Subject: Touchless car wash for our filling stations

We run filling stations and want to put a touchless gantry car wash into existing bays, about 60 a year. The car stands still while a spraying arch passes over it. Our own service team will install and maintain the machines. It is a middle-priced product: it should look tidy on a forecourt, but nobody will pay for show.

Each bay has a flat concrete slab 7.2 m long. Frame and floor must stay within that length, 3.7 m of width and 3.1 m of height. Water and chemical supply can stand to the left and beyond the exit. Cars are up to 4.8 m long, 1.8 m wide and 1.8 m high. Roof and both sides are to be washed with detergent, water and wax, and the underbody with water. The pump must give the water 70 bar. The arch should reach 300 mm/s and finish a pass within 40 s.

The site gives 380 V three-phase, of which the machine may draw 7.9 kW, a cold tap and an air line. Our wall cabinet holds the controls, can vary a motor's speed, and plugs in at the rear left. Everything electrical must meet IP65. The bays are open at both ends, always wet and soapy, at 0 to 45 °C.

Nobody is allowed in the bay during a wash. Even so, the arch must stop for an obstacle at ankle height, and there must be a stop button at the entrance. Two fitters with hand tools should reach every nozzle and valve without taking the arch down.

A sheet-metal and welding shop will build it. Its tube comes in 6 m bars and it won't splice a beam. At this volume it can't pay for heavy tooling.

## Design

**One bar length decides the layout**

The car stands still, so the arch travels. On floor rails it would run in the soapy run-off, across the way to the car. I hang it from two overhead rails between two portals.

The rails may not be spliced, so a 6 m bar sets the span. With portals 6000 apart each rail is 5877 long. The arch is 900 deep and its middle stays 600 from each portal's centre, so it travels 4800. The end switches reverse it 60 before each buffer, which leaves 4680. On a car 1.5 m high the jets strike within 70 to either side of one line, so the full spray sweeps about 4.5 m (4.45 at the allowed 1.8 m). That is short of the car, but the shop won't splice a rail.

**Rails that would sag**

I estimate the arch at 258 kg with its water, or 1265 N a rail. An 80 × 80 × 4.5 tube has I = 1.22 × 10⁶ mm⁴. Resting loosely on its ends it would sag 1265 × 5877³ / (48 × 206 000 × 1.22 × 10⁶) = 21 mm, plus 6 mm under its own weight. With rigid ends the arch's share would fall to a quarter.

So each rail end comes close up to its cross beam and is held above and below: a 6 mm plate over the beam, and a folded saddle round the beam's face and underside. Four M10 bolts pass through sleeves in the beam, which keep them from crushing its 2.5 wall. The portals still give a little. I expect about 9 mm on the right and 11 mm on the left, where the hose tray hangs. The rails are erected with their middles jacked up 6, so that they lie level when free.

Posts and beams are 100 × 100 × 2.5 galvanised tube. At full speed each buffer takes 1700 N, so a portal pair sees 3400 N at 2360 height. Shared by four posts as plain cantilevers, that is 850 × 2360 = 2.0 kN m each, or about 72 MPa beside the drain hole at the foot; DX51D usually yields above 140. Two diagonal props add stiffness.

**Driving both sides as one**

Two motors could drift apart and skew the arch. I use one worm gearmotor in the middle, with keyed 25 mm shafts to a drive wheel on each side. Even if one side takes the whole 26 N m, a half shaft winds up less than 1 mm at the tread.

Wheel size follows from the header floor, whose top lies 16 above the rails. The reducer reaches 60 below its axle, so the wheel's radius must exceed 76. A 160 wheel leaves 4.

At 50:1 and 1400 rpm the arch runs 235 mm/s; 300 mm/s takes 64 Hz. I estimate the need at 170 N for rolling, chain, sag and acceleration. The 0.37 kW motor could give 2.5 × 50 × 0.58 / 0.08 = 900 N, but the two drive wheels carry 1450 N and slip on soapy rails at about 360 N (friction 0.25). The inverter therefore holds the push to 250 N running and 320 N peak.

If a foot catches, 320 N acts 2265 below the rail top: 725 N m, on a wheelbase of only 525. The arch's weight about the drive wheels resists with 2530 × 0.225 = 570 N m. So the idlers could lift, and a steel keeper on each side reaches under the rail. If one leg catches at starting push while the idlers lead, its keeper takes (725 − 1265 × 0.300) / 0.155 = 2.2 kN. Folded from 6 mm plate it would see 2200 × 75 / (68 × 6² / 6) = 404 MPa at its bolts, and bend. So it is welded from three pieces of 10 mm plate, as its toe is too short to fold at that thickness. That leaves 2200 × 75 / (68 × 10² / 6) = 146 MPa of S235's 235. Four acetal side rollers, 2 clear of the rails' inner faces, stop it from slewing.

**Header and legs**

The chassis is a welded ladder of galvanised tube. Its two long members are 60 tall. With half the arch spread over each they sag about 8 mm across the rails; 40 tall tube would sag about 22.

Each leg is a folded 304 tray, 1.2 thick and 65 deep from face to face, with ribs and a screwed cover. Water gets inside, so the leg drains, and a scratch in its powder coat won't rust. Laser and press brake suit 60 machines a year, and spot welds keep the thin faces flat. Of the skin's joints only the knee seam is TIG welded.

To look tidy, the header cover gets rounded edges, which folded steel can't give without much welding and grinding. It is vacuum formed from ASA over one raised tool, which this volume can carry; an injection mould 3 m long it can't. Pins, bosses and sleeves are turned. Motor, wheels, bearings, chain, valves, nozzles, pump and tank are bought.

**Water and power to a moving arch**

Five lines go aboard: motor cable, control cable, pressure hose and two chemical tubes. They enter a drag chain near the middle of its tray, so the chain needs only half the travel plus its loop: 37 links of 80. It bends at just over R100, so the hose must be a make that bears 90; EN 857 itself only asks for 130 at this size.

Ten jets take the water: four above, one in each shoulder and two in each leg. The leg jets are 760 apart and spread 95°, which covers about 1 m on the side of a 1.8 m wide car, so they overlap. Nine full-cone nozzles carry the chemicals, and seven flat jets in a pipe across the entrance wash the underbody as the car drives over them. I expect 62 of the pump's 70 bar at the jets, which then pass 43 L/min of its 45.

**Putting it up and opening it again**

The portals are welded and stood first, then the rails are laid, jacked, welded and bolted. That takes a welder on site; does the buyer's service team have one? The header goes on with its running gear fitted, and the keepers lock it there. Each leg is hung from the header on four M10. Hoses and chain follow, then the header cover. For service the cover lifts off after eight M6 screws, past a mouth that is open below; each leg cover comes off after eighteen M5.

**Against the brief**

- Room: met. Frame and floor take 6.4 of 7.2 m by 3.3 of 3.7 m, and 2.75 of 3.1 m in height.
- Car width and height: met. The legs' nozzles leave 2700 between them, and the beams are 2275 above the grating, against the car's 1800 either way.
- Car length: missed. Full spray covers about 4.5 of 4.8 m; the ends get only some of the jets, or splash. The rest would take an arch 0.35 m shallower, which tips more easily. Will 4.5 m do for the buyer?
- Three media on roof and sides, water on the underbody: nozzles provided, cleaning to be tested. The underbody gets its water only while someone drives in, so the buyer must say whether the empty-bay rule allows that.
- 70 bar at the pump: met by its rating.
- 300 mm/s: met over the middle 2 m. Beside posts and props the arch runs at 100 mm/s.
- Pass within 40 s: met, 2000/300 + 2680/100 = 33.5 s.
- 380 V: met. 7.9 kW: not shown yet, and to be tested. The ratings add up to 7.92 kW (7.5 pump, 0.37 travel, about 0.05 for the 24 V side) before the motors' losses, but the water itself takes only 45 L/min × 70 bar = 5.25 kW. With efficiencies of 0.85 for the pump and 0.88 for its motor that draws 7.0 kW, and the rest brings it to about 7.2, too near the limit for guessed efficiencies. The maker must state the pump set's input at 70 bar; over 7.7 kW, a smaller pump is needed, with jets to match. A pump of 50 L/min would bring it to about 8.0.
- IP65: to be tested. The pump motor is bought in IP65, as the common IP55 would need shelter. The arch's electrical units are rated IP65 or better; the whole is to be hosed down in a test.
- 0 to 45 °C: to be tested. The header cover has 4 mm each way to grow. Fitted at 20 °C, its outer holes move 1170 × 25 × 0.0001 = 2.9 mm by 45 °C, but in strong sun, past about 54 °C, they would bind, so they must become slots. Both motors must be ordered for 45 °C, as 40 is usual.
- Ankle-height stop: to be tested. Sensors look 120 ahead. Braking from full speed takes 0.3²/(2 × 1.24) = 36 mm, plus 30 mm for 0.1 s of delay.
- Stop button at the entrance: met, on the left post.
- Access for two fitters: to be tried. The covers unscrew, but the header's must rise 335 to clear its bows, to 3.08 of 3.1 m, with both fitters on steps.
- 6 m bars, no heavy tooling: met. The longest tube is 5877, and the cover's forming tool is the only large one.
- Cabinet, tap and air line: met. The cabinet's socket is on the rear left post, the tap fills the tank through a float valve, and the air line charges the chemical vessels.
- Price: not costed; that must be done before release.

Some risks stay open. Above the ankle the torque limit alone would let the arch press with up to 320 N, and the legs pass the props with 26 to spare, so the bay must stay empty. Even so, each leg has a pressure-sensitive strip on its front and its rear, up to a height of 1.8 m, which stops the arch. From 100 mm/s this needs 14 mm (4 braking, 10 delay), and the strips yield 20 after they switch. From 300 mm/s it needs 66 and pushes on past their yield, but only where no post or prop stands beside the legs. For that speed the strips must be changed for ones that yield at least 66. Peak push is only about a tenth below slipping, so friction must be measured on soapy rails; below 320/1450 = 0.22 the peak has to come down. The props' feet stand loose on the slab; at 32° they need friction of 0.62, which wet concrete may not give, so I count on the anchored posts alone. That pulls each anchor with about 2006 / (2 × 0.162) = 6200 N, to be checked against its approval and the slab. I allowed 785 kg for the installation, and the parts add up to about 900 kg by estimate, so the allowance must be raised.

Still open, and not in the model that follows: full spray over the whole 4.8 m. Before release the buyer must say whether 4.5 m will do. If not, a shallower arch and its hold against tipping have to be worked out.

design.py (build123d, millimetres) builds the pieces and their assembly, and ends with product, the parts list, where each made piece names the folder of its shop programs. Its other words: bodies: what moves as one, the first standing still; joins: how the copies of a body hold; joints: a tree, each at 0 in the pose drawn; stops: copies that meet at the end of a range; loops: pins that close a linkage; couples: gears, screws, belts and cables; cables: drawn only; order: each copy with the way it comes from, and how far; show: about six seconds of the product at work; stands: false if it is held, hung or bolted down; mounted: what a wall, door or bench holds; limp: a chain's hinge; yearly: how many are made in a year; spec: the ratings, loads, sizes and flows of such a product; drives: what moves each axis; tools: tool points with their payload; unit: two parts of one bought reducer or screw. Part 1 of 5:

FILE: design.py
"""Touchless gantry car wash: a spray arch that travels on two overhead rails."""
from functools import cache
from math import atan2, cos, degrees, hypot, radians, sin, tan

from build123d import *


SIDES = (-1, 1)  # left and right, or front and rear
X, Y, Z = Vector(1, 0, 0), Vector(0, 1, 0), Vector(0, 0, 1)
STANDING = (Align.CENTER, Align.CENTER, Align.MIN)

# Standard sizes
CLEAR = {3: 3.2, 4: 4.5, 5: 5.5, 6: 6.6, 8: 9, 10: 11, 12: 13}  # ISO 273 clearance holes
HEXAGON = {6: (10, 4, 5.2, 7), 8: (13, 5.3, 6.8, 9.2), 10: (16, 6.4, 8.4, 11.4), 12: (18, 7.5, 10.8, 14.4)}  # flats, head, nut, lock nut
G14, G12 = (13.157, 1.337), (20.955, 1.814)  # ISO 228 G1/4 and G1/2: major diameter, pitch
G14_DRILL, G12_DRILL, G12_STUD = 11.8, 19, 14
M22, SEAL_BORE, SEAL_DEPTH = (22, 1.5), 14, 11  # pressure washer coupling M22 x 1.5, sealed by the O-ring on its 14 spigot
TAPPING_PILOT, CLINCH_HOLE = 3.3, 8.7
RIVET_NUT_HOLE, RIVET_NUT_HEAD, RIVET_NUT_L = {5: 7, 6: 9}, 1, 12
FLUSH_HEAD_D = 10  # M6 rivet nut with a small countersunk head
WELD_NUT_HOLE, COUNTERSINK = 7, 11.2  # for M5: DIN 929 weld nut, ISO 10642 head
PLATE, BRACKET_T, BRACKET_R = 6, 4, 4
EDGE_BREAK = 0.3  # brushed on sawn tube ends, and on the rims of sheets that are too large to tumble

# Portals
FRAME_W, FRAME_H, BAY = 3100, 2400, 6000
TUBE, TUBE_WALL = 100, 2.5
SMALL_TUBE, SMALL_WALL = 40, 2
FOOT, FOOT_T, ANCHOR_PITCH = 180, 10, 144
CAP_T, VENT = 2, 10
POST_X = (FRAME_W - TUBE) / 2
BEAM_Z = FRAME_H - TUBE
POST_L, BEAM_L = BEAM_Z - FOOT_T, FRAME_W - 2 * CAP_T
BEAM_VENT_X = 1420
CONNECTOR_Z, STOP_BUTTON_Z, POST_BOX_PITCH = 600, 1300, 110
POST_HOLE, POST_HOLE_Z = 14, (CONNECTOR_Z - 130, STOP_BUTTON_Z - 130, BEAM_Z - 30)  # the stop lead runs inside the left posts
PROP_X, PROP_SPAN, PROP_ANGLE = 1524, 1340, 32
PROP_L = PROP_SPAN / sin(radians(PROP_ANGLE))

# Rails, saddles and end stops
RAIL, RAIL_WALL, RAIL_X = 80, 4.5, 1330
RAIL_VENT_Y, RAIL_PORT_Y = 200, 110  # from its ends: drains, and the ports of the stop lead
SADDLE_W, SADDLE_T, SADDLE_LIP, SADDLE_SIDE_LIP = 130, 6, 8, 4
SADDLE_PLAY = 1.5  # beside the beam, for its tolerance of 0.8, the bend and the paint
SADDLE_BOLT_X, SADDLE_BOLT_Y = 20, (-15, 35, 85)  # two pairs pass through the beam, and one through the rail
BEAM_SLEEVE_HOLE, BEAM_SLEEVE_BORE = 18, 12
TONGUE_W, TONGUE_END = 70, 102
RAIL_CAP_T, PACKER_L, PACKER_T = 10, 34, 5
SADDLE_IN = TUBE / 2 + SADDLE_PLAY
RAIL_START = SADDLE_IN + RAIL_CAP_T
RAIL_L = BAY - 2 * RAIL_START
RAIL_Z = BEAM_Z + PACKER_T
RAIL_TOP, RAIL_MID = RAIL_Z + RAIL, RAIL_Z + RAIL / 2
RAIL_IN, RAIL_OUT = RAIL_X - RAIL / 2, RAIL_X + RAIL / 2
ARCH_Y, ARCH_END = 3750, 600
BUFFER_D, BUFFER_H, STOP_PLATE, STOP_T = 40, 40, 48, 8  # each buffer takes 1700 N at full speed
BUFFER_Z = 2360
FLAG_W, FLAG_L, FLAG_T, FLAG_Z, OVERTRAVEL = 60, 240, 2, 2372, 20  # the overtravel switch trips so far before a buffer

# Hose tray and drag chain
TRAY_BRACKET_L, TRAY_BRACKET_WALL, TRAY_Z = 330, 3, 2335
TRAY_START, TRAY_JOINT, TRAY_L, TRAYS = 260, 1120, 1050, 4  # the tray's lengths butt on the brackets
TRAY_BRACKET_Y = [TRAY_START + 30, *(TRAY_JOINT + TRAY_L * k for k in range(TRAYS + 1))]
TRAY_X, TRAY_W, TRAY_H, TRAY_T = -1615, 190, 50, 1.2
LINK_PITCH, LINK_W, LINK_H, LINK_BAR = 80, 170, 50, 6  # the upper run carries itself over the whole travel
LINKS, LOWER_RUN, BEND_HINGES, LINK_SWING = 37, 12, 4, 50
CHAIN_END_H, CHAIN_SCREW_PITCH, LANE_PITCH, LINE_D, HOSE_D = 51, 84, 28, 10, 19
LANES = [(LANE_PITCH * k, 0, LINE_D if k else HOSE_D) for k in range(-2, 3)]
LINK_TURN = 180 / BEND_HINGES
HOSE_BEND = 100
TRAY_END, LINES_Z = BAY - TRAY_START, TRAY_Z + 2 * TRAY_T + HOSE_D / 2
CLIMB_Y, CLIMB_CLAMP_Z = BAY - TUBE, (1100, 1600, 2100)  # where the five lines climb the rear left post
GUIDE_LAP, GUIDE_DROP = 30, 140

# Header
HEADER_W, ARCH_DEPTH, HEADER_Z, COVER_H = 3000, 900, 2400, 340
COVER_R, COVER_CORNER, COVER_DRAFT = 160, 180, 3
COVER_WALL, RIM_GAP = 4.4, 0.6
BOW_X, BOW_TUBE, BOW_WALL, BOW_BEND = (-1170, -390, 390, 1170), 20, 2, 120  # four bows on the chassis carry the cover
BOW_FOOT_L, BOW_BOLT_PITCH = 90, 64
COVER_SCREW_Y, COVER_HOLE = 220, 14  # the holes leave the cover 4 each way to grow
COVER_WASHER_D, COVER_WASHER_T, COVER_PAD_T, COVER_PAD_SET = 30, 1.5, 2, 1.6  # the rubber pad free, and squeezed
PAN_W, PAN_T = 2430, 1
DRAIN, PAN_DRAIN_X, PAN_DRAIN_Y = 8, (-560, 0, 560), 355
CHASSIS_W, MEMBER_Y, MEMBER_H, INNER_MEMBER_X = 2520, 390, 60, 280
SLEEVE_HOLE, SPIGOT_HOLE, LINE_HOLE, SLIP = 16, 18, 14, 0.1
CHASSIS_Z = HEADER_Z + PAN_T
CHASSIS_MID, CHASSIS_TOP = CHASSIS_Z + SMALL_TUBE / 2, CHASSIS_Z + SMALL_TUBE
MEMBER_MID, MEMBER_TOP = CHASSIS_Z + MEMBER_H / 2, CHASSIS_Z + MEMBER_H
CROSS_L = 2 * MEMBER_Y - SMALL_TUBE
TRUCK_X = CHASSIS_W / 2
END_MEMBER_X = TRUCK_X - SMALL_TUBE / 2
STAND_X = INNER_MEMBER_X + SMALL_TUBE / 2
DECK_X, DECK_W, DECK_T = -670, 200, 2
DECK_TOP = CHASSIS_TOP + DECK_T

# Running gear
WHEEL_D, WHEEL_W, HUB_D = 160, 40, 148
HUB_HOLES, HUB_HOLE_D, HUB_HOLE_R = 6, 25, 50
BOSS_D, BOSS_L = 50, 20
DRIVE_Y, IDLER_Y = -225, 300
AXLE_Z = RAIL_TOP + WHEEL_D / 2
SHAFT_D, STUB_L, SHAFT_START, SHAFT_L, SHAFT_PASS = 25, 178, 90, 1280, 36
KEY_W, KEY_H, KEY_SEAT, KEYWAY_TOP = 8, 7, 8.5, 15.8  # DIN 6885 on a 25 shaft
KEY_L, LONG_KEY_L, KEY_END = 28, 63, 18
COUPLING_L = 70
SHAFT_TAP, WHEEL_SPACER_D, WHEEL_SPACER_L, END_WASHER_T = 21, 34, 8, 3  # a drive wheel lies between a spacer and a bolted washer
UNIT_PITCH, UNIT_BOLT_HOLE, UNIT_FLANGE, UNIT_SCREW = 99, 16, 13, 31.5  # flanged bearing unit UCFL205
BEARING_BORE, BEARING_D, BEARING_W = 20, 47, 14  # ball bearing 6204
BEARING_SEAT, BEARING_STOP, PIN_SHOULDER, PIN_BORE = 46.98, 40, 26, 12.5  # the seat is N7
IDLER_FLANGE_D, IDLER_FLANGE_L = 40, 14
ROLLER_D, ROLLER_H, ROLLER_Y, ROLLER_Z, ROLLER_LIP = 96, 22, 335, 2350, 5
ROLLER_SEAT, CIRCLIP_GROOVE, CIRCLIP_W = 46.9, 49.5, 1.85  # DIN 472 for a 47 bore
TRUCK_L, TRUCK_BOLT_Y = 700, (-300, -80, 80, 300)
PLATE_BELOW, PLATE_ABOVE = 60, 40  # trucks and bearing stands, from the axle
BUMPER_Y = MEMBER_Y + SMALL_TUBE / 2
BUMPER_BOLT_X, BUMPER_X = (1155, 1200), 1140
KEEPER_Y, KEEPER_L, KEEPER_T, KEEPER_PITCH, KEEPER_GAP, KEEPER_TOE = 145, 90, 10, 50, 5, 25  # one keeper between the wheels of each truck
WORM_CENTRES, WORM_RATIO, REDUCER_FACE, REDUCER_PCD, REDUCER_SPIGOT, REDUCER_TAP = 50, 50, 43.5, 85, 70, 10  # worm reducer size 50
TORQUE_BOLT_Z = 2490

# Switch brackets and tow arm
SWITCH_X, SWITCH_Y, SWITCH_D, SWITCH_L, SWITCH_GAP, COUNTER_GAP = 1405, 40, 18, 85, 5, 2
SHELF_Z, SHELF_W, SHELF_END = 2446, 260, 1435
SWITCHES = {"front end": -SWITCH_Y, "overtravel": 0, "rear end": SWITCH_Y}  # along the right rail
TOW_Y, TOW_W, TOW_LIP_X, TOW_SPACER_L, TOW_SPACER_D = -90, 80, 1474, 40, 16
CHAIN_TOW_Y = -110  # the last pin of the chain stands 20 ahead of the tow arm, so that the last link can dip
TOW_BOLTS = [(TOW_Y + y, z) for y in (-25, 25) for z in (2472, 2502)]
ENTRY_Y, ENTRY_Z, ENTRY_L, ENTRY_H, ENTRY_T, ENTRY_PITCH = 104, 2522, 190, 50, 16, 170
WINDOW_L, WINDOW_H = 144, 34  # a hose nut passes through
TOW_BRACKET_END = 205
MOUTH_Y, MOUTH_Z, MOUTH_W, MOUTH_R, MOUTH_L, MOUTH_LIP = 30, 2542, 340, 20, 30, 2

# Legs, measured from the lower inner edge
LEG_X, LEG_Z, LEG_T = 1410, 145, 65
KNEE_IN, KNEE_OUT, SLOPE_IN, SLOPE_OUT = 1725, 1740, 43, 55
LEG_H = HEADER_Z - LEG_Z
SKIN_T, SKIN_R, LEG_COVER_T, RIB_T, RIB_R, HEAD_T = 1.2, 5, 1, 1.5, 2.5, 2.5
NUT_BAR_L, NUT_BAR_W, NUT_BAR_T = 200, 74, 10
GUSSET_T, GUSSET_ARM, GUSSET_EDGE = 2, 130, 7
LEG_INSIDE, RIB_L = ARCH_DEPTH - 2 * SKIN_T, ARCH_DEPTH - 15
RIB_Z, RIB_FLANGE, HEAD_EAR = (0, 830, 1690), 25, 60
NOTCH_Y, NOTCH_W, NOTCH_FROM = (-380, 0, 380), 70, 22
LIP_W, LIP_FLANGE, SEAL_W, SEAL_T = 30, 20, 20, 1.5  # the lips that carry the cover on foam tape
LIP_Y = ARCH_DEPTH / 2 - 18
RIB_SCREW_Y, RIB_SCREW = (-150, 150), 14
LIP_NUTS, LIP_NUT_PITCH, SHOULDER_SCREWS = 4, 530, (280, 560)  # the last down the slope, where a driver passes under rail and tray
LIP_SCREW_Z = [KNEE_IN / 2 + (k - (LIP_NUTS - 1) / 2) * LIP_NUT_PITCH for k in range(LIP_NUTS)]
STAND_OFF_W, STAND_OFF_L, STAND_OFF_BRIM = 64, 40, 18  # a top hat under each clamp of the leg pipe
LEG_BOLT_X = (910, 1060)
LAMP_D, LAMP_L, LAMP_CAP_D, LAMP_CAP_L, LAMP_SOCKET = 32, 740, 56, 100, 16
LAMP_FLAT = 25  # from the axis to the flat that seats on the rib
CAP_ROOM, CAP_SCREW, CAP_LEAD_PITCH, CAP_LEAD_HOLE = 25, 42, 32, 12  # a room in each cap for two leads with M8 plugs
GUARD_D, GUARD_L = 18, 30  # a sensor flush in each cap looks along the leg's path
LEG_STRIP_W, LEG_STRIP_L, LEG_STRIP_H, LEG_STRIP_Z = 40, 1600, 35, 50  # pressure-sensitive, up the front and rear of each leg
STRIP_LEAD_Z, STRIP_HOLE, STRIP_BUSH_L = 80, 10, 4  # its lead enters the leg through a bush
SPLITTER_Y, SPLITTER_L, SPLITTER_H, SPLITTER_PITCH = 250, 50, 32, 66
BEAM_SENSOR = (-380, 1020)  # y and height on the leg

# Nozzles and pipes
TOP_JET_X, TOP_JET_Y = (-495, -165, 165, 495), 120
TOP_FOAM_X, TOP_FOAM_Y = (-325, 0, 325), -300
SHOULDER_NOZZLE, SHOULDER_FOAM_Y = 385, -350  # up the slope from the knee
LEG_JETS, LEG_FOAM = ((-380, 915), (-85, 155)), ((50, 1230), (50, 505))
NOZZLE_HOLE, SHORT_NOZZLE, LONG_NOZZLE, TEE_H = 16, 28, 58, 20
JET_ORIFICE, FOAM_ORIFICE = 0.95, 0.8  # hose and valves leave 62 of the pump's 70 bar, at which ten jets pass 43 L/min
JET_AIM = 15  # the upper side jets lean rearward, out of the light beam, and the others forward: all strike the car within 70 of one line
BALL_D, TIP_L, CAP_THREAD, CAP_THREAD_L = 10, 10, (14, 1), 7  # a jet's ball tip is aimed, then locked by its cap
BULKHEAD, BULKHEAD_L, BULKHEAD_FLAT = (18, 1), 6, 8  # the neck of a chemical fitting, keyed in the sheet by a flat
PIPE_D, PIPE_WALL, PIPE_BEND = 22, 2.5, 66
CLAMP_H, CLAMP_PITCH, CLAMP_PLATE_T, CLAMP_NUT_H = 36, 33, 3, 6.5  # pipe clamp DIN 3015 group 3
TOP_PIPE_L, TOP_PIPE_Z = 1580, CHASSIS_TOP + CLAMP_PLATE_T + CLAMP_H / 2
LEG_PIPE_OFF, RISER_X, RISER_Z, HOSE_Z = 44, 975, 2480, 2505
RISER_HOLE, LEAD_HOLE, LEAD_Y = 30, 50, -120
HOSE_DX = 225
HOSE_SPAN = hypot(HOSE_DX, TOP_JET_Y)
BOSS_HOLE, NIPPLE_HOLE, NECK_START, NECK_END, HOSE_THREAD = 12, 14, 6.5, 20, 14
PLUG_L, PIPE_NIPPLE_L = 5, 35

# Valves and junction box
MANIFOLD, MANIFOLD_L, MANIFOLD_X, VALVE_PITCH = 40, 170, -610, 60
MANIFOLD_Y = 270
VALVE_Y = (-VALVE_PITCH, 0, VALVE_PITCH)  # water, detergent, wax
FEED_SPAN = hypot(HOSE_DX, MANIFOLD_Y + VALVE_Y[0] - TOP_JET_Y)
MANIFOLD_BOLTS, OUTLET_X = ((-11, -30), (11, 30)), 8
VALVE_Z, CHECK_L, VALVE_L = DECK_TOP + MANIFOLD / 2, 40, 100
NIPPLE_X = (HOSE_DX - RISER_X, MANIFOLD_X + OUTLET_X + HOSE_DX, RISER_X - HOSE_DX)
BOX_W, BOX_L, BOX_H, BOX_WALL, BOX_Y = 160, 220, 80, 3, -70
BOX_SCREWS = [(x, y) for x in (-45, 45) for y in (-118, 118)]  # in ears, outside the sealed room
LID_SCREWS = [(x, y) for x in (-72, 72) for y in (-102, 102)]
LID_T, GLAND_Z = 6, 58
BOARD_W, BOARD_L, BOARD_T, BOARD_Z = 100, 176, 1.6, 10
BOARD_SCREWS = [(x, y) for x in (-44, 44) for y in (-82, 0, 82)]
# Each lead of the junction box: the wall that it leaves by, its place along that wall, its poles
LEADS = {"foot left": (-X, -75, 4), "beam left": (-X, -50, 3), "trunk": (-X, 0, 14), "counter": (-X, 70, 3),
         "foot right": (X, -77, 4), "beam right": (X, -55, 3), "front end": (X, -33, 3), "overtravel": (X, -11, 3), "rear end": (X, 11, 3),
         "water": (X, 77, 2), "detergent": (X, 55, 2), "wax": (X, 33, 2)}
SOCKET_X, SOCKET_PITCH, SOCKET_H = 32, 3.81, 18
LEAD_D, CLIP_X, CLIP_H, CLIP_HOLE = 5, 270, 6, 6
BRIDGE_W, BRIDGE_T, BRIDGE_Z, BRIDGE_SCREW_PITCH = 106, 1.5, 2604, 50
BRIDGE_LEADS = [BOX_Y + y for way, y, poles in LEADS.values() if way == X and poles > 2]
BRIDGE_Y = sum(BRIDGE_LEADS) / len(BRIDGE_LEADS)
LUG_T, LUG_L, FOOT_EARTH, DECK_EARTH = 1, 24, (0, 72), (80, 75)

# Floor and supply
PANEL, PANEL_T, MESHES, MESH_BAR, PANEL_ROWS, GRATING_Y = 1220, 25, 32, 6, 5, -200
MESH, STRIP_MESHES = (PANEL - MESH_BAR) / MESHES, 9  # one row of meshes is cut out of the first panels, and the underbody pipe lies in the gap
UNDER_Y = GRATING_Y + (STRIP_MESHES + 0.5) * MESH + MESH_BAR / 2
UNDER_D, UNDER_WALL, UNDER_Z, UNDER_L = 20, 3, 14, 2550
UNDER_FOOT_X, UNDER_FOOT_W, UNDER_FOOT_L, UNDER_ANCHOR_PITCH = 1245, 40, 180, 130
UNDER_JETS, UNDER_JET_PITCH, UNDER_JET_D, UNDER_THREAD, UNDER_JET_L = 7, 280, 1.1, (8, 0.75), 4.5
TANK_AT, TANK_D, TANK_Z, TANK_H, NECK_D, NECK_Z = (-2170, 4900), 680, 300, 1240, 320, 1665
BANDS, BAND_PITCH, BEADS, BEAD_PITCH = 8, 142, 3, 36
FILL_Z, OVERFLOW_Z, LOW_LEVEL_Z = 1510, 1485, 430
SKID_AT, SKID_W, SKID_L, SKID_H = (-1850, 6600), 320, 800, 32
SKID_FEET = [(x, y) for x in (-120, 120) for y in (-360, 360)]
PUMP_BOLTS = [(x, y) for x in (-108, 108) for y in (60, 238)]  # IEC 132 feet, 216 x 178
PUMP_AXIS, PUMP_FOOT = 132, 15
SKID_TOP = BUFFER_H + BRACKET_T
VESSEL_AT, VESSEL_D, VESSEL_H = ((-1900, 7300), (-2480, 7300)), 360, 700


# ---------------------------------------------------------------- shared features

def polar(length, angle):
    return Vector(length * cos(radians(angle)), length * sin(radians(angle)))


def on(point, way=Z, across=None):
    """A place whose z axis points that way."""
    way = Vector(way)
    return Location(Plane(origin=point, z_dir=way, x_dir=across or (X if abs(way.X) < 1e-6 else Y)))


def outline(points, radius=0):
    with BuildSketch(mode=Mode.PRIVATE) as sketch:
        with BuildLine():
            Polyline(*points, close=True)
        make_face()
        if radius:
            fillet(sketch.vertices(), radius)
    return sketch.sketch


def strip(line, thickness, radius):
    """The section of a folded sheet that lies to the left of a line of corners."""
    line = [Vector(p) for p in line]
    ways = [(b - a).normalized() for a, b in zip(line, line[1:])]
    normals = [Z.cross(way) for way in ways]
    other = [p + (a + b) * (thickness / (1 + a.dot(b))) for p, a, b in zip(line, normals[:1] + normals, normals + normals[-1:])]
    with BuildSketch(mode=Mode.PRIVATE) as sketch:
        add(outline(line + other[::-1]))
        for k in range(1, len(line) - 1):
            inner, outer = (other[k], line[k]) if ways[k - 1].cross(ways[k]).Z > 0 else (line[k], other[k])
            fillet(sketch.vertices().sort_by_distance(inner)[0], radius)
            fillet(sketch.vertices().sort_by_distance(outer)[0], radius + thickness)
    return sketch.sketch


def folded(fold, width):
    """A sheet with parallel bends; fold is its plane, line of corners, thickness and inside radius."""
    plane, *section = fold
    with BuildPart(mode=Mode.PRIVATE) as part:
        with BuildSketch(plane):
            add(strip(*section))
        extrude(amount=width / 2, both=True)
    return part.part


def brushed(blank, thickness):
    """A sheet with the edges of its rim and its round holes broken."""
    with BuildPart(mode=Mode.PRIVATE) as part:
        add(blank)
        rims = [face for face in part.faces().filter_by(GeomType.PLANE) if any(abs(edge.length - thickness) < 1e-4 for edge in face.edges())]
        chamfer([edge for face in rims for edge in face.edges() if edge.length > 10], EDGE_BREAK)
        if holes := [edge for edge in part.edges() if edge.is_closed]:
            chamfer(holes, EDGE_BREAK)
    return part.part


def turned(profile):
    """A solid about z from corners (diameter, z), or (diameter, z, chamfer)."""
    with BuildPart(mode=Mode.PRIVATE) as part:
        with BuildSketch(Plane.XZ) as section:
            add(outline([(d / 2, z) for d, z, *_ in profile]))
            for d, z, size in (corner for corner in profile if len(corner) == 3):
                chamfer(section.vertices().sort_by_distance((d / 2, z, 0))[0], size)
        revolve(axis=Axis.Z)
    return part.part


def ring(outside, bore, start, end, edge=0):
    corners = [(bore, start), (outside, start), (outside, end), (bore, end)]
    return turned([(d, z, edge) if edge and d else (d, z) for d, z in corners])


def rod(point, way, diameter, length):
    """A cylinder from a point along a direction: a boss, or what a drill takes out."""
    return Solid.make_cylinder(diameter / 2, length, Plane(on(point, way)))


def drilled(point, way, diameter, depth):
    """A blind hole with the drill's point."""
    tip = diameter / 2 / tan(radians(59))
    return on(point, way) * turned([(0, 0), (diameter, 0), (diameter, depth), (0, depth + tip)])


def hexagon(flats, start, end):
    with BuildPart(mode=Mode.PRIVATE) as part:
        with BuildSketch(Plane.XY.offset(start)):
            RegularPolygon(flats / 2, 6, major_radius=False)
        extrude(amount=end - start)
    return part.part


def bulkhead_neck(play=0):
    """The neck of a chemical fitting, below z = 0; with play, its hole."""
    with BuildPart(mode=Mode.PRIVATE) as part:
        with BuildSketch(Plane.XY.offset(play)):
            Circle(BULKHEAD[0] / 2 + play)
            with Locations((0, BULKHEAD_FLAT + play)):
                Rectangle(BULKHEAD[0], BULKHEAD[0], align=(Align.CENTER, Align.MIN), mode=Mode.SUBTRACT)
        extrude(amount=-BULKHEAD_L)
    return part.part


def square_tube(size, wall, length, plane, holes=(), taller=0):
    """Cold-formed hollow section (EN 10219, JIS G 3466) about its middle; holes are (point, direction, diameter, depth)."""
    with BuildPart(mode=Mode.PRIVATE) as part:
        with BuildSketch(plane):
            RectangleRounded(size, size + taller, 2 * wall)
            RectangleRounded(size - 2 * wall, size + taller - 2 * wall, wall, mode=Mode.SUBTRACT)
        extrude(amount=length / 2, both=True)
        for hole in holes:
            add(rod(*hole), mode=Mode.SUBTRACT)
    return part.part


def deburred(tube):
    """A tube with the edges of its two sawn ends broken."""
    with BuildPart(mode=Mode.PRIVATE) as part:
        add(tube)
        ends = part.faces().filter_by(GeomType.PLANE).sort_by(SortBy.DISTANCE)[-2:]
        fillet([edge for end in ends for edge in end.edges()], EDGE_BREAK)
    return part.part


def plate(width, length, thickness, corner, holes=(), middle=(0, 0)):
    """A flat plate on z = 0; holes are (x, y, diameter)."""
    with BuildPart(mode=Mode.PRIVATE) as part:
        with BuildSketch():
            with Locations(middle):
                RectangleRounded(width, length, corner)
            for x, y, d in holes:
                with Locations((x, y)):
                    Circle(d / 2, mode=Mode.SUBTRACT)
        extrude(amount=thickness)
    return part.part


# ---------------------------------------------------------------- frame

ANCHORS = [(i * ANCHOR_PITCH / 2, j * ANCHOR_PITCH / 2) for i in SIDES for j in SIDES]
POST_SCREW_Z = [z + s * POST_BOX_PITCH / 2 for z in (CONNECTOR_Z, STOP_BUTTON_Z) for s in SIDES]
POST_NUT_HOLES = [((0, TUBE / 2, z - FOOT_T - POST_L / 2), -Y, RIVET_NUT_HOLE[5], 10) for z in POST_SCREW_Z]  # in the rear face
POST_VENTS = [((0, TUBE / 2, z - FOOT_T - POST_L / 2), -Y, POST_HOLE, 10) for z in (FOOT_T + 30, *POST_HOLE_Z)]
BEAM_VENTS = [((s * BEAM_VENT_X, 0, -TUBE / 2), Z, VENT, 10) for s in SIDES]
SADDLE_HOLES = [(s * SADDLE_BOLT_X, y, CLEAR[10]) for y in SADDLE_BOLT_Y for s in SIDES]
BEAM_BOLTS, RAIL_BOLTS = SADDLE_HOLES[:-2], SADDLE_HOLES[-2:]
BEAM_BOLT_HOLES = [((s * RAIL_X + x, y, TUBE / 2), -Z, BEAM_SLEEVE_HOLE, TUBE) for s in SIDES for x, y, _ in BEAM_BOLTS]
RAIL_BOLT_HOLES = [((x, s * (BAY / 2 - y), RAIL / 2), -Z, SLEEVE_HOLE, RAIL) for s in SIDES for x, y, _ in RAIL_BOLTS]
PROP_VENTS = [((0, -SMALL_TUBE / 2, s * (PROP_L / 2 - 90)), Y, VENT, 10) for s in SIDES]
RAIL_VENTS = [((0, s * (RAIL_L / 2 - RAIL_VENT_Y), -RAIL / 2), Z, VENT, 10) for s in SIDES]
RAIL_PORTS = [((-RAIL / 2, s * (RAIL_L / 2 - RAIL_PORT_Y), 0), X, POST_HOLE, 10) for s in SIDES]  # in the outer face
SADDLE_FOLD = (Plane.YZ, [(TONGUE_END, 0), (-SADDLE_IN, 0), (-SADDLE_IN, TUBE)], SADDLE_T, SADDLE_T)
TRAY_FOLD = (Plane.XZ, [(-TRAY_W / 2, TRAY_H), (-TRAY_W / 2, 0), (TRAY_W / 2, 0), (TRAY_W / 2, TRAY_H)], TRAY_T, 3)
GUIDE_REACH = CLIMB_Y - HOSE_D / 2 - TRAY_T - TRAY_END
GUIDE_FOLD = (Plane.YZ, [(-GUIDE_LAP, 0), (GUIDE_REACH, 0), (GUIDE_REACH, -GUIDE_DROP)], TRAY_T, HOSE_BEND - HOSE_D / 2 - TRAY_T)

LINK_ANGLES = [180 - LINK_TURN * min(max(k + 1 - LOWER_RUN, 0), BEND_HINGES) for k in range(LINKS)]
LINK_STEPS = [Vector(0, cos(radians(a)), sin(radians(a))) * LINK_PITCH for a in LINK_ANGLES]
CHAIN_START = Vector(TRAY_X, ARCH_Y + CHAIN_TOW_Y + LINK_PITCH / 2 - sum(step.Y for step in LINK_STEPS), TRAY_Z + TRAY_T + CHAIN_END_H / 2)
LINK_PINS = [sum(LINK_STEPS[:k], CHAIN_START) for k in range(LINKS + 1)]
CHAIN_FIXED_Y = CHAIN_START.Y - LINK_PITCH / 2
TRAY_BOLT_Y = (CHAIN_FIXED_Y - TRAY_JOINT) % TRAY_L - TRAY_L / 2
FRONT_TRAY_L, REAR_TRAY_L = TRAY_JOINT - TRAY_START, TRAY_END - TRAY_BRACKET_Y[-1]
TOW_TOP = LINK_PINS[-1].Z - CHAIN_END_H / 2


def foot_blank(*earth):
    return plate(FOOT, FOOT, FOOT_T, 8, [*((x, y, 14) for x, y in ANCHORS), *earth])


@cache
def make_foot_plate():
    return foot_blank((*FOOT_EARTH, 6))  # M6 for the earth lug


@cache
def make_post():
    return deburred(square_tube(TUBE, TUBE_WALL, POST_L, Plane.XY, POST_NUT_HOLES + POST_VENTS))


@cache
def make_cross_beam():
    return deburred(square_tube(TUBE, TUBE_WALL, BEAM_L, Plane.YZ, BEAM_VENTS + BEAM_BOLT_HOLES))


@cache
def make_beam_sleeve():
    """Welded through the beam and dressed flush, so that a saddle bolt doesn't crush it"""
    return ring(BEAM_SLEEVE_HOLE - SLIP, BEAM_SLEEVE_BORE, 0, TUBE)


@cache
def make_beam_cap():
    return plate(TUBE - CAP_T, TUBE - CAP_T, CAP_T, 5)


@cache
def make_prop():
    """Mitred to lie on the slab below and on the post above."""
    with BuildPart() as part:
        add(square_tube(SMALL_TUBE, SMALL_WALL, PROP_L + 2 * SMALL_TUBE, Plane.XY, PROP_VENTS))
        lean = radians(PROP_ANGLE)
        split(bisect_by=Plane((0, 0, -PROP_L / 2), z_dir=(0, sin(lean), cos(lean))))
        split(bisect_by=Plane((0, 0, PROP_L / 2), z_dir=(0, cos(lean), -sin(lean))))
    return deburred(part.part)


@cache
def make_saddle():
    """Wraps the beam's face and underside, and reaches under the rail's end with a tongue."""
    with BuildPart() as part:
        add(folded(SADDLE_FOLD, SADDLE_W))
        with BuildSketch():
            with Locations([(s * SADDLE_W / 2, TONGUE_END) for s in SIDES]):
                RectangleRounded(SADDLE_W - TONGUE_W, 2 * (TONGUE_END - RAIL_START), SADDLE_T)
            for x, y, d in SADDLE_HOLES:
                with Locations((x, y)):
                    Circle(d / 2)
        extrude(amount=-SADDLE_T, mode=Mode.SUBTRACT)
    return part.part


@cache
def make_saddle_top():
    """Lies on the beam and carries the rail; its lip stands over the saddle's face."""
    front = SADDLE_IN + SADDLE_T + SADDLE_LIP
    return plate(SADDLE_W + 2 * SADDLE_SIDE_LIP, front + RAIL_START, SADDLE_T, 3, BEAM_BOLTS, (0, (RAIL_START - front) / 2))


@cache
def make_rail_packer():
    """Between the rail and the saddle's tongue"""
    return plate(TONGUE_W, PACKER_L, PACKER_T, 3, [(x, 0, d) for x, _, d in RAIL_BOLTS])


@cache
def make_rail():
    return square_tube(RAIL, RAIL_WALL, RAIL_L, Plane.XZ, RAIL_VENTS + RAIL_PORTS + RAIL_BOLT_HOLES)


@cache
def make_rail_sleeve():
    """Welded through the rail, so that a saddle bolt doesn't crush it"""
    return ring(SLEEVE_HOLE - SLIP, CLEAR[10], 0, RAIL)


@cache
def make_rail_cap():
    """Closes the rail's end and is the back of its saddle, so that the portal stiffens the span."""
    return plate(SADDLE_W, TUBE, RAIL_CAP_T, 3)


@cache
def make_stop_plate():
    return plate(STOP_PLATE, STOP_PLATE, STOP_T, 4, [(0, 0, CLEAR[8])])


@cache
def make_flag():
    return plate(FLAG_W, FLAG_L, FLAG_T, 3)


@cache
def make_tray_bracket():
    return deburred(square_tube(SMALL_TUBE, TRAY_BRACKET_WALL, TRAY_BRACKET_L, Plane.YZ))


def tray(length, bolts=()):
    """A length of channel about its middle, with two drains"""
    with BuildPart(mode=Mode.PRIVATE) as part:
        add(folded(TRAY_FOLD, length))
        with GridLocations(0, length / 2, 1, 2):
            Hole(VENT / 2)
        for y in bolts:
            with Locations((0, y)), GridLocations(CHAIN_SCREW_PITCH, 0, 2, 1):
                Hole(CLEAR[6] / 2)
    return part.part


@cache
def make_tray():
    """The chain's fixed end is bolted to one of these."""
    return brushed(tray(TRAY_L, [TRAY_BOLT_Y]), TRAY_T)


@cache
def make_front_tray():
    return brushed(tray(FRONT_TRAY_L), TRAY_T)


@cache
def make_rear_tray():
    return brushed(tray(REAR_TRAY_L), TRAY_T)


@cache
def make_line_guide():
    """Turns the five lines down from the tray at the pressure hose's radius"""
    return brushed(folded(GUIDE_FOLD, LINK_W), TRAY_T)


@cache
def make_line_bracket():
    """Holds a split clamp for the five lines beside the post"""
    back, front, inward = BAY - TUBE / 2 - CLIMB_Y, ENTRY_H / 2 + 5, 30
    with BuildPart() as part:
        add(plate(ENTRY_L + inward, back + front, BRACKET_T, 3, [(s * ENTRY_PITCH / 2, 0, CLEAR[6]) for s in SIDES], (inward / 2, (back - front) / 2)))
        with BuildSketch():
            RectangleRounded(WINDOW_L, WINDOW_H, 8)
        extrude(amount=BRACKET_T, mode=Mode.SUBTRACT)
    return part.part


# ---------------------------------------------------------------- header

HALF_TUBE = SMALL_TUBE / 2
LONG_MEMBER_HOLES = [*(((s * x, 0, MEMBER_H / 2), -Z, SLEEVE_HOLE, MEMBER_H) for s in SIDES for x in LEG_BOLT_X),
                     *(((s * x, HALF_TUBE, CHASSIS_MID - MEMBER_MID), -Y, SLEEVE_HOLE, SMALL_TUBE) for s in SIDES for x in BUMPER_BOLT_X),
                     *(((x + s * BOW_BOLT_PITCH / 2, 0, MEMBER_H / 2), -Z, RIVET_NUT_HOLE[6], 8) for x in BOW_X for s in SIDES)]
END_MEMBER_HOLES = [*(((HALF_TUBE, y, 0), -X, SLEEVE_HOLE, SMALL_TUBE) for y in TRUCK_BOLT_Y),
                    *(((0, KEEPER_Y + s * KEEPER_PITCH / 2, HALF_TUBE), -Z, SLEEVE_HOLE, SMALL_TUBE) for s in SIDES),
                    *(((0, s * ROLLER_Y, HALF_TUBE), -Z, SPIGOT_HOLE, SMALL_TUBE) for s in SIDES)]
INNER_MEMBER_HOLES = [((HALF_TUBE, TOP_FOAM_Y, 0), -X, LINE_HOLE, SMALL_TUBE),
                      *(((HALF_TUBE * e, BRIDGE_Y + s * BRIDGE_SCREW_PITCH / 2, 0), -X * e, TAPPING_PILOT, 8) for s in SIDES for e in SIDES)]
COVER_LEAN = tan(radians(COVER_DRAFT))
COVER_SCREWS = [(x, s * COVER_SCREW_Y) for x in BOW_X for s in SIDES]
BOW_Z = MEMBER_TOP + BRACKET_T + RIVET_NUT_HEAD
BOW_H = CHASSIS_Z + COVER_H - COVER_WALL - BOW_Z
BOW_PATH = [Vector(0, s * MEMBER_Y, up * (BOW_H - BOW_TUBE / 2)) for s, up in ((-1, 0), (-1, 1), (1, 1), (1, 0))]
BOW_HOLES = [((0, s * COVER_SCREW_Y, BOW_H), -Z, RIVET_NUT_HOLE[6], 8) for s in SIDES]
# A keeper's origin is the rail's lower inner edge
KEEPER_TOP, KEEPER_BACK = CHASSIS_Z - RAIL_Z, TRUCK_X - SMALL_TUBE - RAIL_IN
KEEPER_WEB_H = KEEPER_TOP - KEEPER_T + KEEPER_GAP
ENTRY_BOLTS = [(ENTRY_Y + s * ENTRY_PITCH / 2, ENTRY_Z) for s in SIDES]

# The brackets' origin is on the truck's outer face, level with its bolts
SHELF_X, SHELF_H = TRUCK_X + PLATE, SHELF_Z + BRACKET_T - CHASSIS_MID
LIP_OUT, LIP_TOP = TOW_LIP_X - SHELF_X, ENTRY_Z + ENTRY_H / 2 + 5 - CHASSIS_MID
SWITCH_FOLD = (Plane.XZ, [(SHELF_END - SHELF_X, SHELF_H), (0, SHELF_H), (0, -18)], BRACKET_T, BRACKET_R)
TOW_BRACKET_FOLD = (Plane.XZ, [(0, -18), (0, SHELF_H), (BRACKET_T - LIP_OUT, SHELF_H), (BRACKET_T - LIP_OUT, LIP_TOP)], BRACKET_T, BRACKET_R)
TOW_ARM_X = -TOW_LIP_X - TOW_SPACER_L
TOW_ARM_FOLD = (Plane.XZ, [(0, -72), (0, 0), (-180, 0)], BRACKET_T, BRACKET_R)


def cover_body(inset, skirt=0):
    """The header's rounded form, so far inside its outer face and running on so far below its rim."""
    less = 2 * (inset - skirt * COVER_LEAN)
    with BuildPart(mode=Mode.PRIVATE) as part:
        with BuildSketch(Plane.XY.offset(-skirt)):
            RectangleRounded(HEADER_W - less, ARCH_DEPTH - less, COVER_CORNER - less / 2)
        extrude(amount=COVER_H - inset + skirt, taper=COVER_DRAFT)
        fillet(part.edges().group_by(Axis.Z)[-1], COVER_R - inset)
        with BuildSketch(Plane.YZ.offset(MOUTH_L - HEADER_W / 2)) as mouth:  # open below, so that it lifts off past the tow arm and the five lines
            height, grow = MOUTH_Z - CHASSIS_Z + COVER_WALL - inset + skirt, 2 * COVER_WALL - less
            with Locations((MOUTH_Y, -skirt)):
                Trapezoid(MOUTH_W + grow, height, 90 - COVER_DRAFT, align=(Align.CENTER, Align.MIN))
            fillet(mouth.vertices().group_by(Axis.Y)[-1], MOUTH_R - inset)
        extrude(amount=-2 * MOUTH_L)
        fillet([e for e in part.edges(Select.NEW) if e.center().Z > 1], 10 + inset)
    return part.part


@cache
def make_header_cover():
    with BuildPart() as part:
        add(cover_body(0))
        add(cover_body(COVER_WALL), mode=Mode.SUBTRACT)
        split(bisect_by=Plane.XY.offset(RIM_GAP))
        split(bisect_by=Plane.YZ.offset(-HEADER_W / 2 - MOUTH_LIP))
        with Locations(COVER_SCREWS):
            Hole(COVER_HOLE / 2)
    return part.part


@cache
def make_cover_bow():
    """Square tube that spans the chassis under the cover"""
    with BuildPart() as part:
        with BuildLine() as line:
            FilletPolyline(*BOW_PATH, radius=BOW_BEND)
        with BuildSketch(Plane(BOW_PATH[0])):
            RectangleRounded(BOW_TUBE, BOW_TUBE, 2 * BOW_WALL)
            RectangleRounded(BOW_TUBE - 2 * BOW_WALL, BOW_TUBE - 2 * BOW_WALL, BOW_WALL, mode=Mode.SUBTRACT)
        sweep(path=line.wire())
        with Locations([point for point, *_ in BOW_HOLES]):  # the rivet nuts lie flush, so that the cover slides over them as it grows
            CounterSinkHole(RIVET_NUT_HOLE[6] / 2, FLUSH_HEAD_D / 2, BOW_TUBE / 2, counter_sink_angle=90)
    return part.part


@cache
def make_bow_foot():
    return plate(BOW_FOOT_L, SMALL_TUBE - 4, BRACKET_T, 4, [(0, 0, DRAIN), *((s * BOW_BOLT_PITCH / 2, 0, CLEAR[6]) for s in SIDES)])


@cache
def make_long_member():
    return square_tube(SMALL_TUBE, SMALL_WALL, CHASSIS_W, Plane.YZ, LONG_MEMBER_HOLES, taller=MEMBER_H - SMALL_TUBE)


@cache
def make_end_member():
    return square_tube(SMALL_TUBE, SMALL_WALL, CROSS_L, Plane.XZ, END_MEMBER_HOLES)


@cache
def make_inner_member():
    return square_tube(SMALL_TUBE, SMALL_WALL, CROSS_L, Plane.XZ, INNER_MEMBER_HOLES)


@cache
def make_sleeve():
    """Welded through a member, so that its bolt doesn't crush the tube."""
    return ring(SLEEVE_HOLE - SLIP, CLEAR[10], 0, SMALL_TUBE)


@cache
def make_long_sleeve():
    return ring(SLEEVE_HOLE - SLIP, CLEAR[10], 0, MEMBER_H)


def floor_pan_blank():
    holes = [*((x, TOP_JET_Y, NOZZLE_HOLE) for x in TOP_JET_X), *((x, s * PAN_DRAIN_Y, DRAIN) for x in PAN_DRAIN_X for s in SIDES),
             *((s * x, e * MEMBER_Y, CLEAR[10]) for s in SIDES for e in SIDES for x in LEG_BOLT_X),
             *((s * RISER_X, y, d) for s in SIDES for y, d in ((0, RISER_HOLE), (LEAD_Y, LEAD_HOLE)))]
    with BuildPart() as part:
        add(plate(PAN_W, ARCH_DEPTH, PAN_T, 3, holes))
        with BuildSketch():  # slots for the bumper plates
            with GridLocations(PAN_W, 2 * BUMPER_Y + STOP_T, 2, 2):
                SlotOverall(PAN_W - 2 * BUMPER_X + 16, STOP_T + 3)
        extrude(amount=PAN_T, mode=Mode.SUBTRACT)
        with Locations([(x, TOP_FOAM_Y, PAN_T) for x in TOP_FOAM_X]):
            add(bulkhead_neck(0.3), mode=Mode.SUBTRACT)
    return part.part


@cache
def make_floor_pan():
    return brushed(floor_pan_blank(), PAN_T)


DECK_NUTS = [DECK_EARTH, *((MANIFOLD_X - DECK_X + x, MANIFOLD_Y + y) for x, y in MANIFOLD_BOLTS)]
UNIT_HOLES = [(0, SHAFT_PASS), *((s * UNIT_PITCH / 2, CLEAR[12]) for s in SIDES)]


@cache
def make_deck():
    with BuildPart() as part:
        add(plate(DECK_W, CROSS_L, DECK_T, 5, [*((x, y, CLINCH_HOLE) for x, y in DECK_NUTS), *((x, BOX_Y + y, TAPPING_PILOT) for x, y in BOX_SCREWS)]))
        with BuildSketch():  # room for a spanner on the valves' union nuts
            with Locations((MANIFOLD_X - MANIFOLD / 2 - CHECK_L + 10 - DECK_X, MANIFOLD_Y)):
                SlotOverall(3 * VALVE_PITCH, 26, rotation=90)
        extrude(amount=DECK_T, mode=Mode.SUBTRACT)
    return part.part


BRIDGE_FOLD = (Plane.XZ, [(-STAND_X, -14), (-STAND_X, BRIDGE_Z - BRIDGE_T - CHASSIS_MID), (STAND_X, BRIDGE_Z - BRIDGE_T - CHASSIS_MID), (STAND_X, -14)], BRIDGE_T, 2)


@cache
def make_cable_bridge():
    """Carries five leads over the motor"""
    with BuildPart() as part:
        add(folded(BRIDGE_FOLD, BRIDGE_W))
        with Locations([(s * CLIP_X, y - BRIDGE_Y) for s in SIDES for y in BRIDGE_LEADS]):
            Hole(CLIP_HOLE / 2)
        with Locations(Plane.YZ), GridLocations(BRIDGE_SCREW_PITCH, 0, 2, 1):
            Hole(CLEAR[5] / 2)
    return part.part


@cache
def make_bearing_stand():
    return plate(UNIT_PITCH + 33, PLATE_BELOW + PLATE_ABOVE - 6, PLATE, 8, [(x, 0, d) for x, d in UNIT_HOLES], (0, (PLATE_ABOVE - PLATE_BELOW) / 2 + 3))


@cache
def make_truck_plate():
    """Carries one drive bearing, one idler and the counting switch; x runs along the rail, from the arch's middle."""
    holes = [*((DRIVE_Y + x, 0, d) for x, d in UNIT_HOLES), (IDLER_Y, 0, BEARING_BORE + 0.3), (IDLER_Y - HUB_HOLE_R, 0, SWITCH_D + 0.5),
             *((y, CHASSIS_MID - AXLE_Z, CLEAR[10]) for y in TRUCK_BOLT_Y)]
    return plate(TRUCK_L, PLATE_BELOW + PLATE_ABOVE, PLATE, 12, holes, (0, (PLATE_ABOVE - PLATE_BELOW) / 2))


@cache
def make_torque_lug():
    height = TORQUE_BOLT_Z - MEMBER_TOP
    return plate(34, height + 18, PLATE, 3, [(0, height, CLEAR[10])], (0, height / 2 + 9))


@cache
def make_torque_arm():
    eye = Vector(-MEMBER_Y - DRIVE_Y, TORQUE_BOLT_Z - AXLE_Z)
    with BuildPart() as part:
        with BuildSketch() as sketch:
            Circle(55)
            with Locations(eye / 2):
                SlotCenterToCenter(eye.length, 36, rotation=degrees(atan2(eye.Y, eye.X)))
            fillet([v for v in sketch.vertices() if -60 < v.X < -40], 20)
            Circle(REDUCER_SPIGOT / 2 + 0.2, mode=Mode.SUBTRACT)
            with PolarLocations(REDUCER_PCD / 2, 4, 45):
                Circle(CLEAR[8] / 2, mode=Mode.SUBTRACT)
            with Locations(eye):
                Circle(CLEAR[10] / 2, mode=Mode.SUBTRACT)
        extrude(amount=PLATE)
    return part.part


@cache
def make_keeper_flange():
    holes = [(END_MEMBER_X - RAIL_IN, s * KEEPER_PITCH / 2, CLEAR[10]) for s in SIDES]
    return plate(-KEEPER_GAP - KEEPER_BACK, KEEPER_L, KEEPER_T, 3, holes, ((KEEPER_BACK - KEEPER_GAP) / 2, 0))


@cache
def make_keeper_web():
    return plate(KEEPER_L, KEEPER_WEB_H, KEEPER_T, 3)


@cache
def make_keeper_toe():
    """Reaches under the rail's inner edge, so that the truck can't lift"""
    return plate(KEEPER_TOE + KEEPER_GAP + KEEPER_T, KEEPER_L, KEEPER_T, 3, middle=((KEEPER_TOE - KEEPER_GAP - KEEPER_T) / 2, 0))


@cache
def make_bumper_plate():
    """Meets the buffer beside the rail. Its origin is the rail's lower inner edge."""
    back, top, foot = BUMPER_X - RAIL_IN, CHASSIS_TOP - RAIL_Z, BUFFER_Z - BUFFER_D / 2 - RAIL_Z
    with BuildPart() as part:
        with BuildSketch():
            add(outline([(back, top), (back, top - SMALL_TUBE), (-2 * STOP_PLATE, top - SMALL_TUBE), (-STOP_PLATE, foot), (-KEEPER_GAP, foot), (-KEEPER_GAP, top)], 6))
            with Locations([(x - RAIL_IN, CHASSIS_MID - RAIL_Z) for x in BUMPER_BOLT_X]):
                Circle(CLEAR[10] / 2, mode=Mode.SUBTRACT)
        extrude(amount=STOP_T / 2, both=True)
    return part.part


def shelf(fold, side, back=SHELF_W / 2):
    """Reaches from a truck over the rail."""
    with BuildPart(mode=Mode.PRIVATE) as part:
        with Locations((0, (back - SHELF_W / 2) / 2)):
            add(folded(fold, SHELF_W / 2 + back))
        add([rod((0, y, 0), X * side, CLEAR[10], BRACKET_T) for y in TRUCK_BOLT_Y[1:3]], mode=Mode.SUBTRACT)
    return part.part

@cache
def make_switch_bracket():
    with BuildPart() as part:
        add(shelf(SWITCH_FOLD, 1))
        with Locations([(SWITCH_X - SHELF_X, y) for y in SWITCHES.values()]):
            Hole((SWITCH_D + 0.5) / 2)
    return part.part


@cache
def make_tow_bracket():
    with BuildPart() as part:
        add(shelf(TOW_BRACKET_FOLD, -1, TOW_BRACKET_END))
        with BuildSketch(Plane.YZ.offset(-LIP_OUT)):
            with Locations((ENTRY_Y, ENTRY_Z - CHASSIS_MID)):
                RectangleRounded(WINDOW_L, WINDOW_H, 8)
                with GridLocations(ENTRY_PITCH, 0, 2, 1):
                    Circle(CLEAR[6] / 2)
        extrude(amount=BRACKET_T, mode=Mode.SUBTRACT)
        add([rod((-LIP_OUT, y, z - CHASSIS_MID), X, CLINCH_HOLE, BRACKET_T) for y, z in TOW_BOLTS], mode=Mode.SUBTRACT)
    return part.part


@cache
def make_tow_arm():
    with BuildPart() as part:
        add(folded(TOW_ARM_FOLD, TOW_W))
        add([rod((0, y - TOW_Y, z - TOW_TOP), -X, CLEAR[6], BRACKET_T) for y, z in TOW_BOLTS], mode=Mode.SUBTRACT)
        with Locations((TRAY_X - TOW_ARM_X, CHAIN_TOW_Y - TOW_Y)), GridLocations(CHAIN_SCREW_PITCH, 0, 2, 1):
            Hole(CLEAR[6] / 2)
    return part.part


@cache
def make_tow_spacer():
    return ring(TOW_SPACER_D, CLEAR[6], 0, TOW_SPACER_L)


# ---------------------------------------------------------------- running gear

SHAFT_FIT, SHAFT_LEAD_IN = SHAFT_D - 0.02, 0.5  # ground h7 bar in H7 bores
STUB_KEYS = [(KEY_END - SHAFT_START, KEY_L), (0, LONG_KEY_L), (SHAFT_START - KEY_END, KEY_L)]
SHAFT_KEYS = [(s * (SHAFT_L / 2 - KEY_END), KEY_L) for s in SIDES]
SHAFT_END_HOLE = ((SHAFT_L / 2, 0, 0), -X, 8.5, SHAFT_TAP + 5)
WHEEL_X = RAIL_X - WHEEL_W / 2
HUB_WINDOWS = [(polar(HUB_HOLE_R, 360 * (k + 0.5) / HUB_HOLES), Z, HUB_HOLE_D, WHEEL_W) for k in range(HUB_HOLES)]
HUB_SCREW = WHEEL_W + BOSS_L / 2
IDLER_REACH = WHEEL_X - TRUCK_X - PLATE
ROLLER_DROP = CHASSIS_Z - ROLLER_Z - ROLLER_LIP - BEARING_W
PIN_SHORT = 0.5  # a pin ends so far inside its bearing, so that the washer clamps the ring

# Turned outlines as (diameter, z, chamfer), each from its lower end up: the outside, then the bore
DRIVE_HUB = ([(HUB_D, 0, 1), (HUB_D, WHEEL_W, 1), (BOSS_D, WHEEL_W), (BOSS_D, WHEEL_W + BOSS_L, 1)], [(SHAFT_D, 0, 0.5), (SHAFT_D, WHEEL_W + BOSS_L, 0.5)])
IDLER_HUB = ([(HUB_D, 0, 1), (HUB_D, WHEEL_W, 1)],
             [(BEARING_SEAT, 0, 0.5), (BEARING_SEAT, BEARING_W), (BEARING_STOP, BEARING_W), (BEARING_STOP, WHEEL_W - BEARING_W),
              (BEARING_SEAT, WHEEL_W - BEARING_W), (BEARING_SEAT, WHEEL_W, 0.5)])
IDLER_PIN = ([(BEARING_BORE, PIN_SHORT - PLATE, 0.5), (BEARING_BORE, 0), (IDLER_FLANGE_D, 0, 0.5), (IDLER_FLANGE_D, IDLER_FLANGE_L, 0.5), (PIN_SHOULDER, IDLER_FLANGE_L),
              (PIN_SHOULDER, IDLER_REACH), (BEARING_BORE, IDLER_REACH), (BEARING_BORE, IDLER_REACH + WHEEL_W - PIN_SHORT, 0.5)],
             [(PIN_BORE, PIN_SHORT - PLATE), (PIN_BORE, IDLER_REACH + WHEEL_W - PIN_SHORT)])
ROLLER_PIN = ([(SPIGOT_HOLE - SLIP, -SMALL_TUBE, 0.5), (SPIGOT_HOLE - SLIP, 0), (PIN_SHOULDER, 0, 0.5), (PIN_SHOULDER, ROLLER_DROP), (BEARING_BORE, ROLLER_DROP),
               (BEARING_BORE, ROLLER_DROP + BEARING_W - PIN_SHORT, 0.5)],
              [(PIN_BORE, -SMALL_TUBE), (PIN_BORE, ROLLER_DROP + BEARING_W - PIN_SHORT)])
SIDE_ROLLER = ([(ROLLER_D, 0, 1.5), (ROLLER_D, ROLLER_H, 1.5)],
               [(ROLLER_SEAT, 0, 0.5), (ROLLER_SEAT, ROLLER_LIP + BEARING_W), (BEARING_STOP, ROLLER_LIP + BEARING_W), (BEARING_STOP, ROLLER_H, 0.5)])
COUPLING = ([(BOSS_D, -COUPLING_L / 2, 1), (BOSS_D, COUPLING_L / 2, 1)], [(SHAFT_D, -COUPLING_L / 2, 0.5), (SHAFT_D, COUPLING_L / 2, 0.5)])


def bush(outside, bore):
    return turned(outside + bore[::-1])


def keyed_shaft(length, keys):
    """Along x, with its keyways up."""
    with BuildPart(mode=Mode.PRIVATE) as part:
        with BuildSketch(Plane.YZ):
            Circle(SHAFT_FIT / 2)
        extrude(amount=length / 2, both=True)
        chamfer(part.edges().filter_by(GeomType.CIRCLE), SHAFT_LEAD_IN)
        with BuildSketch(Plane.XY.offset(KEY_SEAT)):
            for x, key_length in keys:
                with Locations((x, 0)):
                    SlotOverall(key_length, KEY_W)
        extrude(amount=KEY_H, mode=Mode.SUBTRACT)
    return part.part


def keyed_hub(profile, set_screws):
    """The keyway lies toward +x, with M6 set screws over it."""
    with BuildPart(mode=Mode.PRIVATE) as part:
        add(bush(*profile))
        Box(KEYWAY_TOP, KEY_W, 200, align=(Align.MIN, Align.CENTER, Align.CENTER), mode=Mode.SUBTRACT)
        add([rod((0, 0, z), X, 6, BOSS_D) for z in set_screws], mode=Mode.SUBTRACT)
    return part.part


@cache
def make_stub_shaft():
    return keyed_shaft(STUB_L, STUB_KEYS)


@cache
def make_half_shaft():
    with BuildPart() as part:
        add(keyed_shaft(SHAFT_L, SHAFT_KEYS))
        add([drilled(*SHAFT_END_HOLE), rod(*SHAFT_END_HOLE[:2], 10, SHAFT_TAP)], mode=Mode.SUBTRACT)  # M10
    return part.part


@cache
def make_wheel_spacer():
    return ring(WHEEL_SPACER_D, SHAFT_D + 0.5, 0, WHEEL_SPACER_L)


@cache
def make_coupling():
    return keyed_hub(COUPLING, (-KEY_END, KEY_END))


@cache
def make_drive_hub():
    with BuildPart() as part:
        add(keyed_hub(DRIVE_HUB, [HUB_SCREW]))
        add([rod(*window) for window in HUB_WINDOWS], mode=Mode.SUBTRACT)
    return part.part


@cache
def make_idler_hub():
    with BuildPart() as part:
        add(bush(*IDLER_HUB))
        add([rod(*window) for window in HUB_WINDOWS], mode=Mode.SUBTRACT)  # the counting switch reads these
    return part.part


@cache
def make_tread():
    """The wheels are bought with their treads cast on."""
    return turned([(HUB_D, 0), (WHEEL_D, 0, 1.5), (WHEEL_D, WHEEL_W, 1.5), (HUB_D, WHEEL_W)])


@cache
def make_idler_pin():
    return bush(*IDLER_PIN)


@cache
def make_idler_spacer():
    return ring(PIN_SHOULDER, BEARING_BORE + 0.5, 0, WHEEL_W - 2 * BEARING_W)


@cache
def make_roller_pin():
    return bush(*ROLLER_PIN)


@cache
def make_side_roller():
    with BuildPart() as part:
        add(bush(*SIDE_ROLLER))
        add(rod((0, 0, ROLLER_LIP), -Z, CIRCLIP_GROOVE, CIRCLIP_W), mode=Mode.SUBTRACT)
    return part.part


# ---------------------------------------------------------------- legs
# Drawn as the right leg, x outward. The left one is turned half round, so its trays and pipe are mirrored in y.
# Leg and shoulder are each one folded stainless tray with lips for the cover; they meet at the knee on two gussets.

UP_IN, UP_OUT = polar(1, 180 - SLOPE_IN), polar(1, 180 - SLOPE_OUT)  # up the shoulder's inner and outer faces
INNER_KNEE, OUTER_KNEE = Vector(0, KNEE_IN), Vector(LEG_T, KNEE_OUT)
INNER_TOP = INNER_KNEE + UP_IN * ((LEG_H - KNEE_IN) / UP_IN.Y)
OUTER_TOP = OUTER_KNEE + UP_OUT * ((LEG_H - KNEE_OUT) / UP_OUT.Y)
LIP_OFF, SKIN_BEND = LEG_COVER_T + RIVET_NUT_HEAD, SKIN_R + SKIN_T
LIP_X = LEG_T - LIP_OFF
HALF_TRAY = [(LIP_X, ARCH_DEPTH / 2), (0, ARCH_DEPTH / 2)]
LEG_FOLD = (Plane.XY.offset(KNEE_IN / 2), [*HALF_TRAY, *((x, -y) for x, y in HALF_TRAY[::-1])], SKIN_T, SKIN_R)
LIP_FOLD = (Plane.XY, [(LIP_X, ARCH_DEPTH / 2 - LIP_W), (LIP_X, LEG_INSIDE / 2), (LIP_X - LIP_FLANGE, LEG_INSIDE / 2)], SKIN_T, SKIN_R)
LEG_COVER_FOLD = (Plane.XZ, [(LEG_T, 0), OUTER_KNEE, OUTER_TOP - UP_OUT], LEG_COVER_T, 2)
HEAD_START, HEAD_END = INNER_TOP.X + (SKIN_T - HEAD_T * UP_IN.X) / UP_IN.Y, OUTER_TOP.X - 8
HEAD_FOLD = (Plane.YZ.offset((HEAD_START + HEAD_END) / 2), [(s * LEG_INSIDE / 2, LEG_H - down * HEAD_EAR) for s, down in ((1, 1), (1, 0), (-1, 0), (-1, 1))], HEAD_T, HEAD_T)
RIB_FOLD = (Plane.XZ, [(SKIN_T, RIB_FLANGE), (SKIN_T, 0), (LIP_X, 0), (LIP_X, RIB_FLANGE)], RIB_T, RIB_R)
CLAMP_SEAT = LEG_PIPE_OFF - CLAMP_H / 2 - CLAMP_PLATE_T
HALF_HAT = [(STAND_OFF_W / 2 + STAND_OFF_BRIM, RIB_T), (STAND_OFF_W / 2, RIB_T), (STAND_OFF_W / 2, CLAMP_SEAT)]
STAND_OFF_FOLD = (Plane.YZ, [*HALF_HAT, *((-y, z) for y, z in HALF_HAT[::-1])], RIB_T, RIB_T)


def under_cover(off):
    """The corners of a line so far inside the leg's outer face: foot, knee and top."""
    inward = Z.cross(UP_OUT)
    return [Vector(LEG_T - off, 0), OUTER_KNEE + (inward - X) * (off / (1 - inward.X)), OUTER_TOP + inward * off]


def behind_skin(off):
    """The knee of a line so far inside the leg's inner face."""
    return Vector(off, KNEE_IN + off * tan(radians(45 - SLOPE_IN / 2)))


def upright(point, y=0):
    return Vector(point.X, y, point.Y)
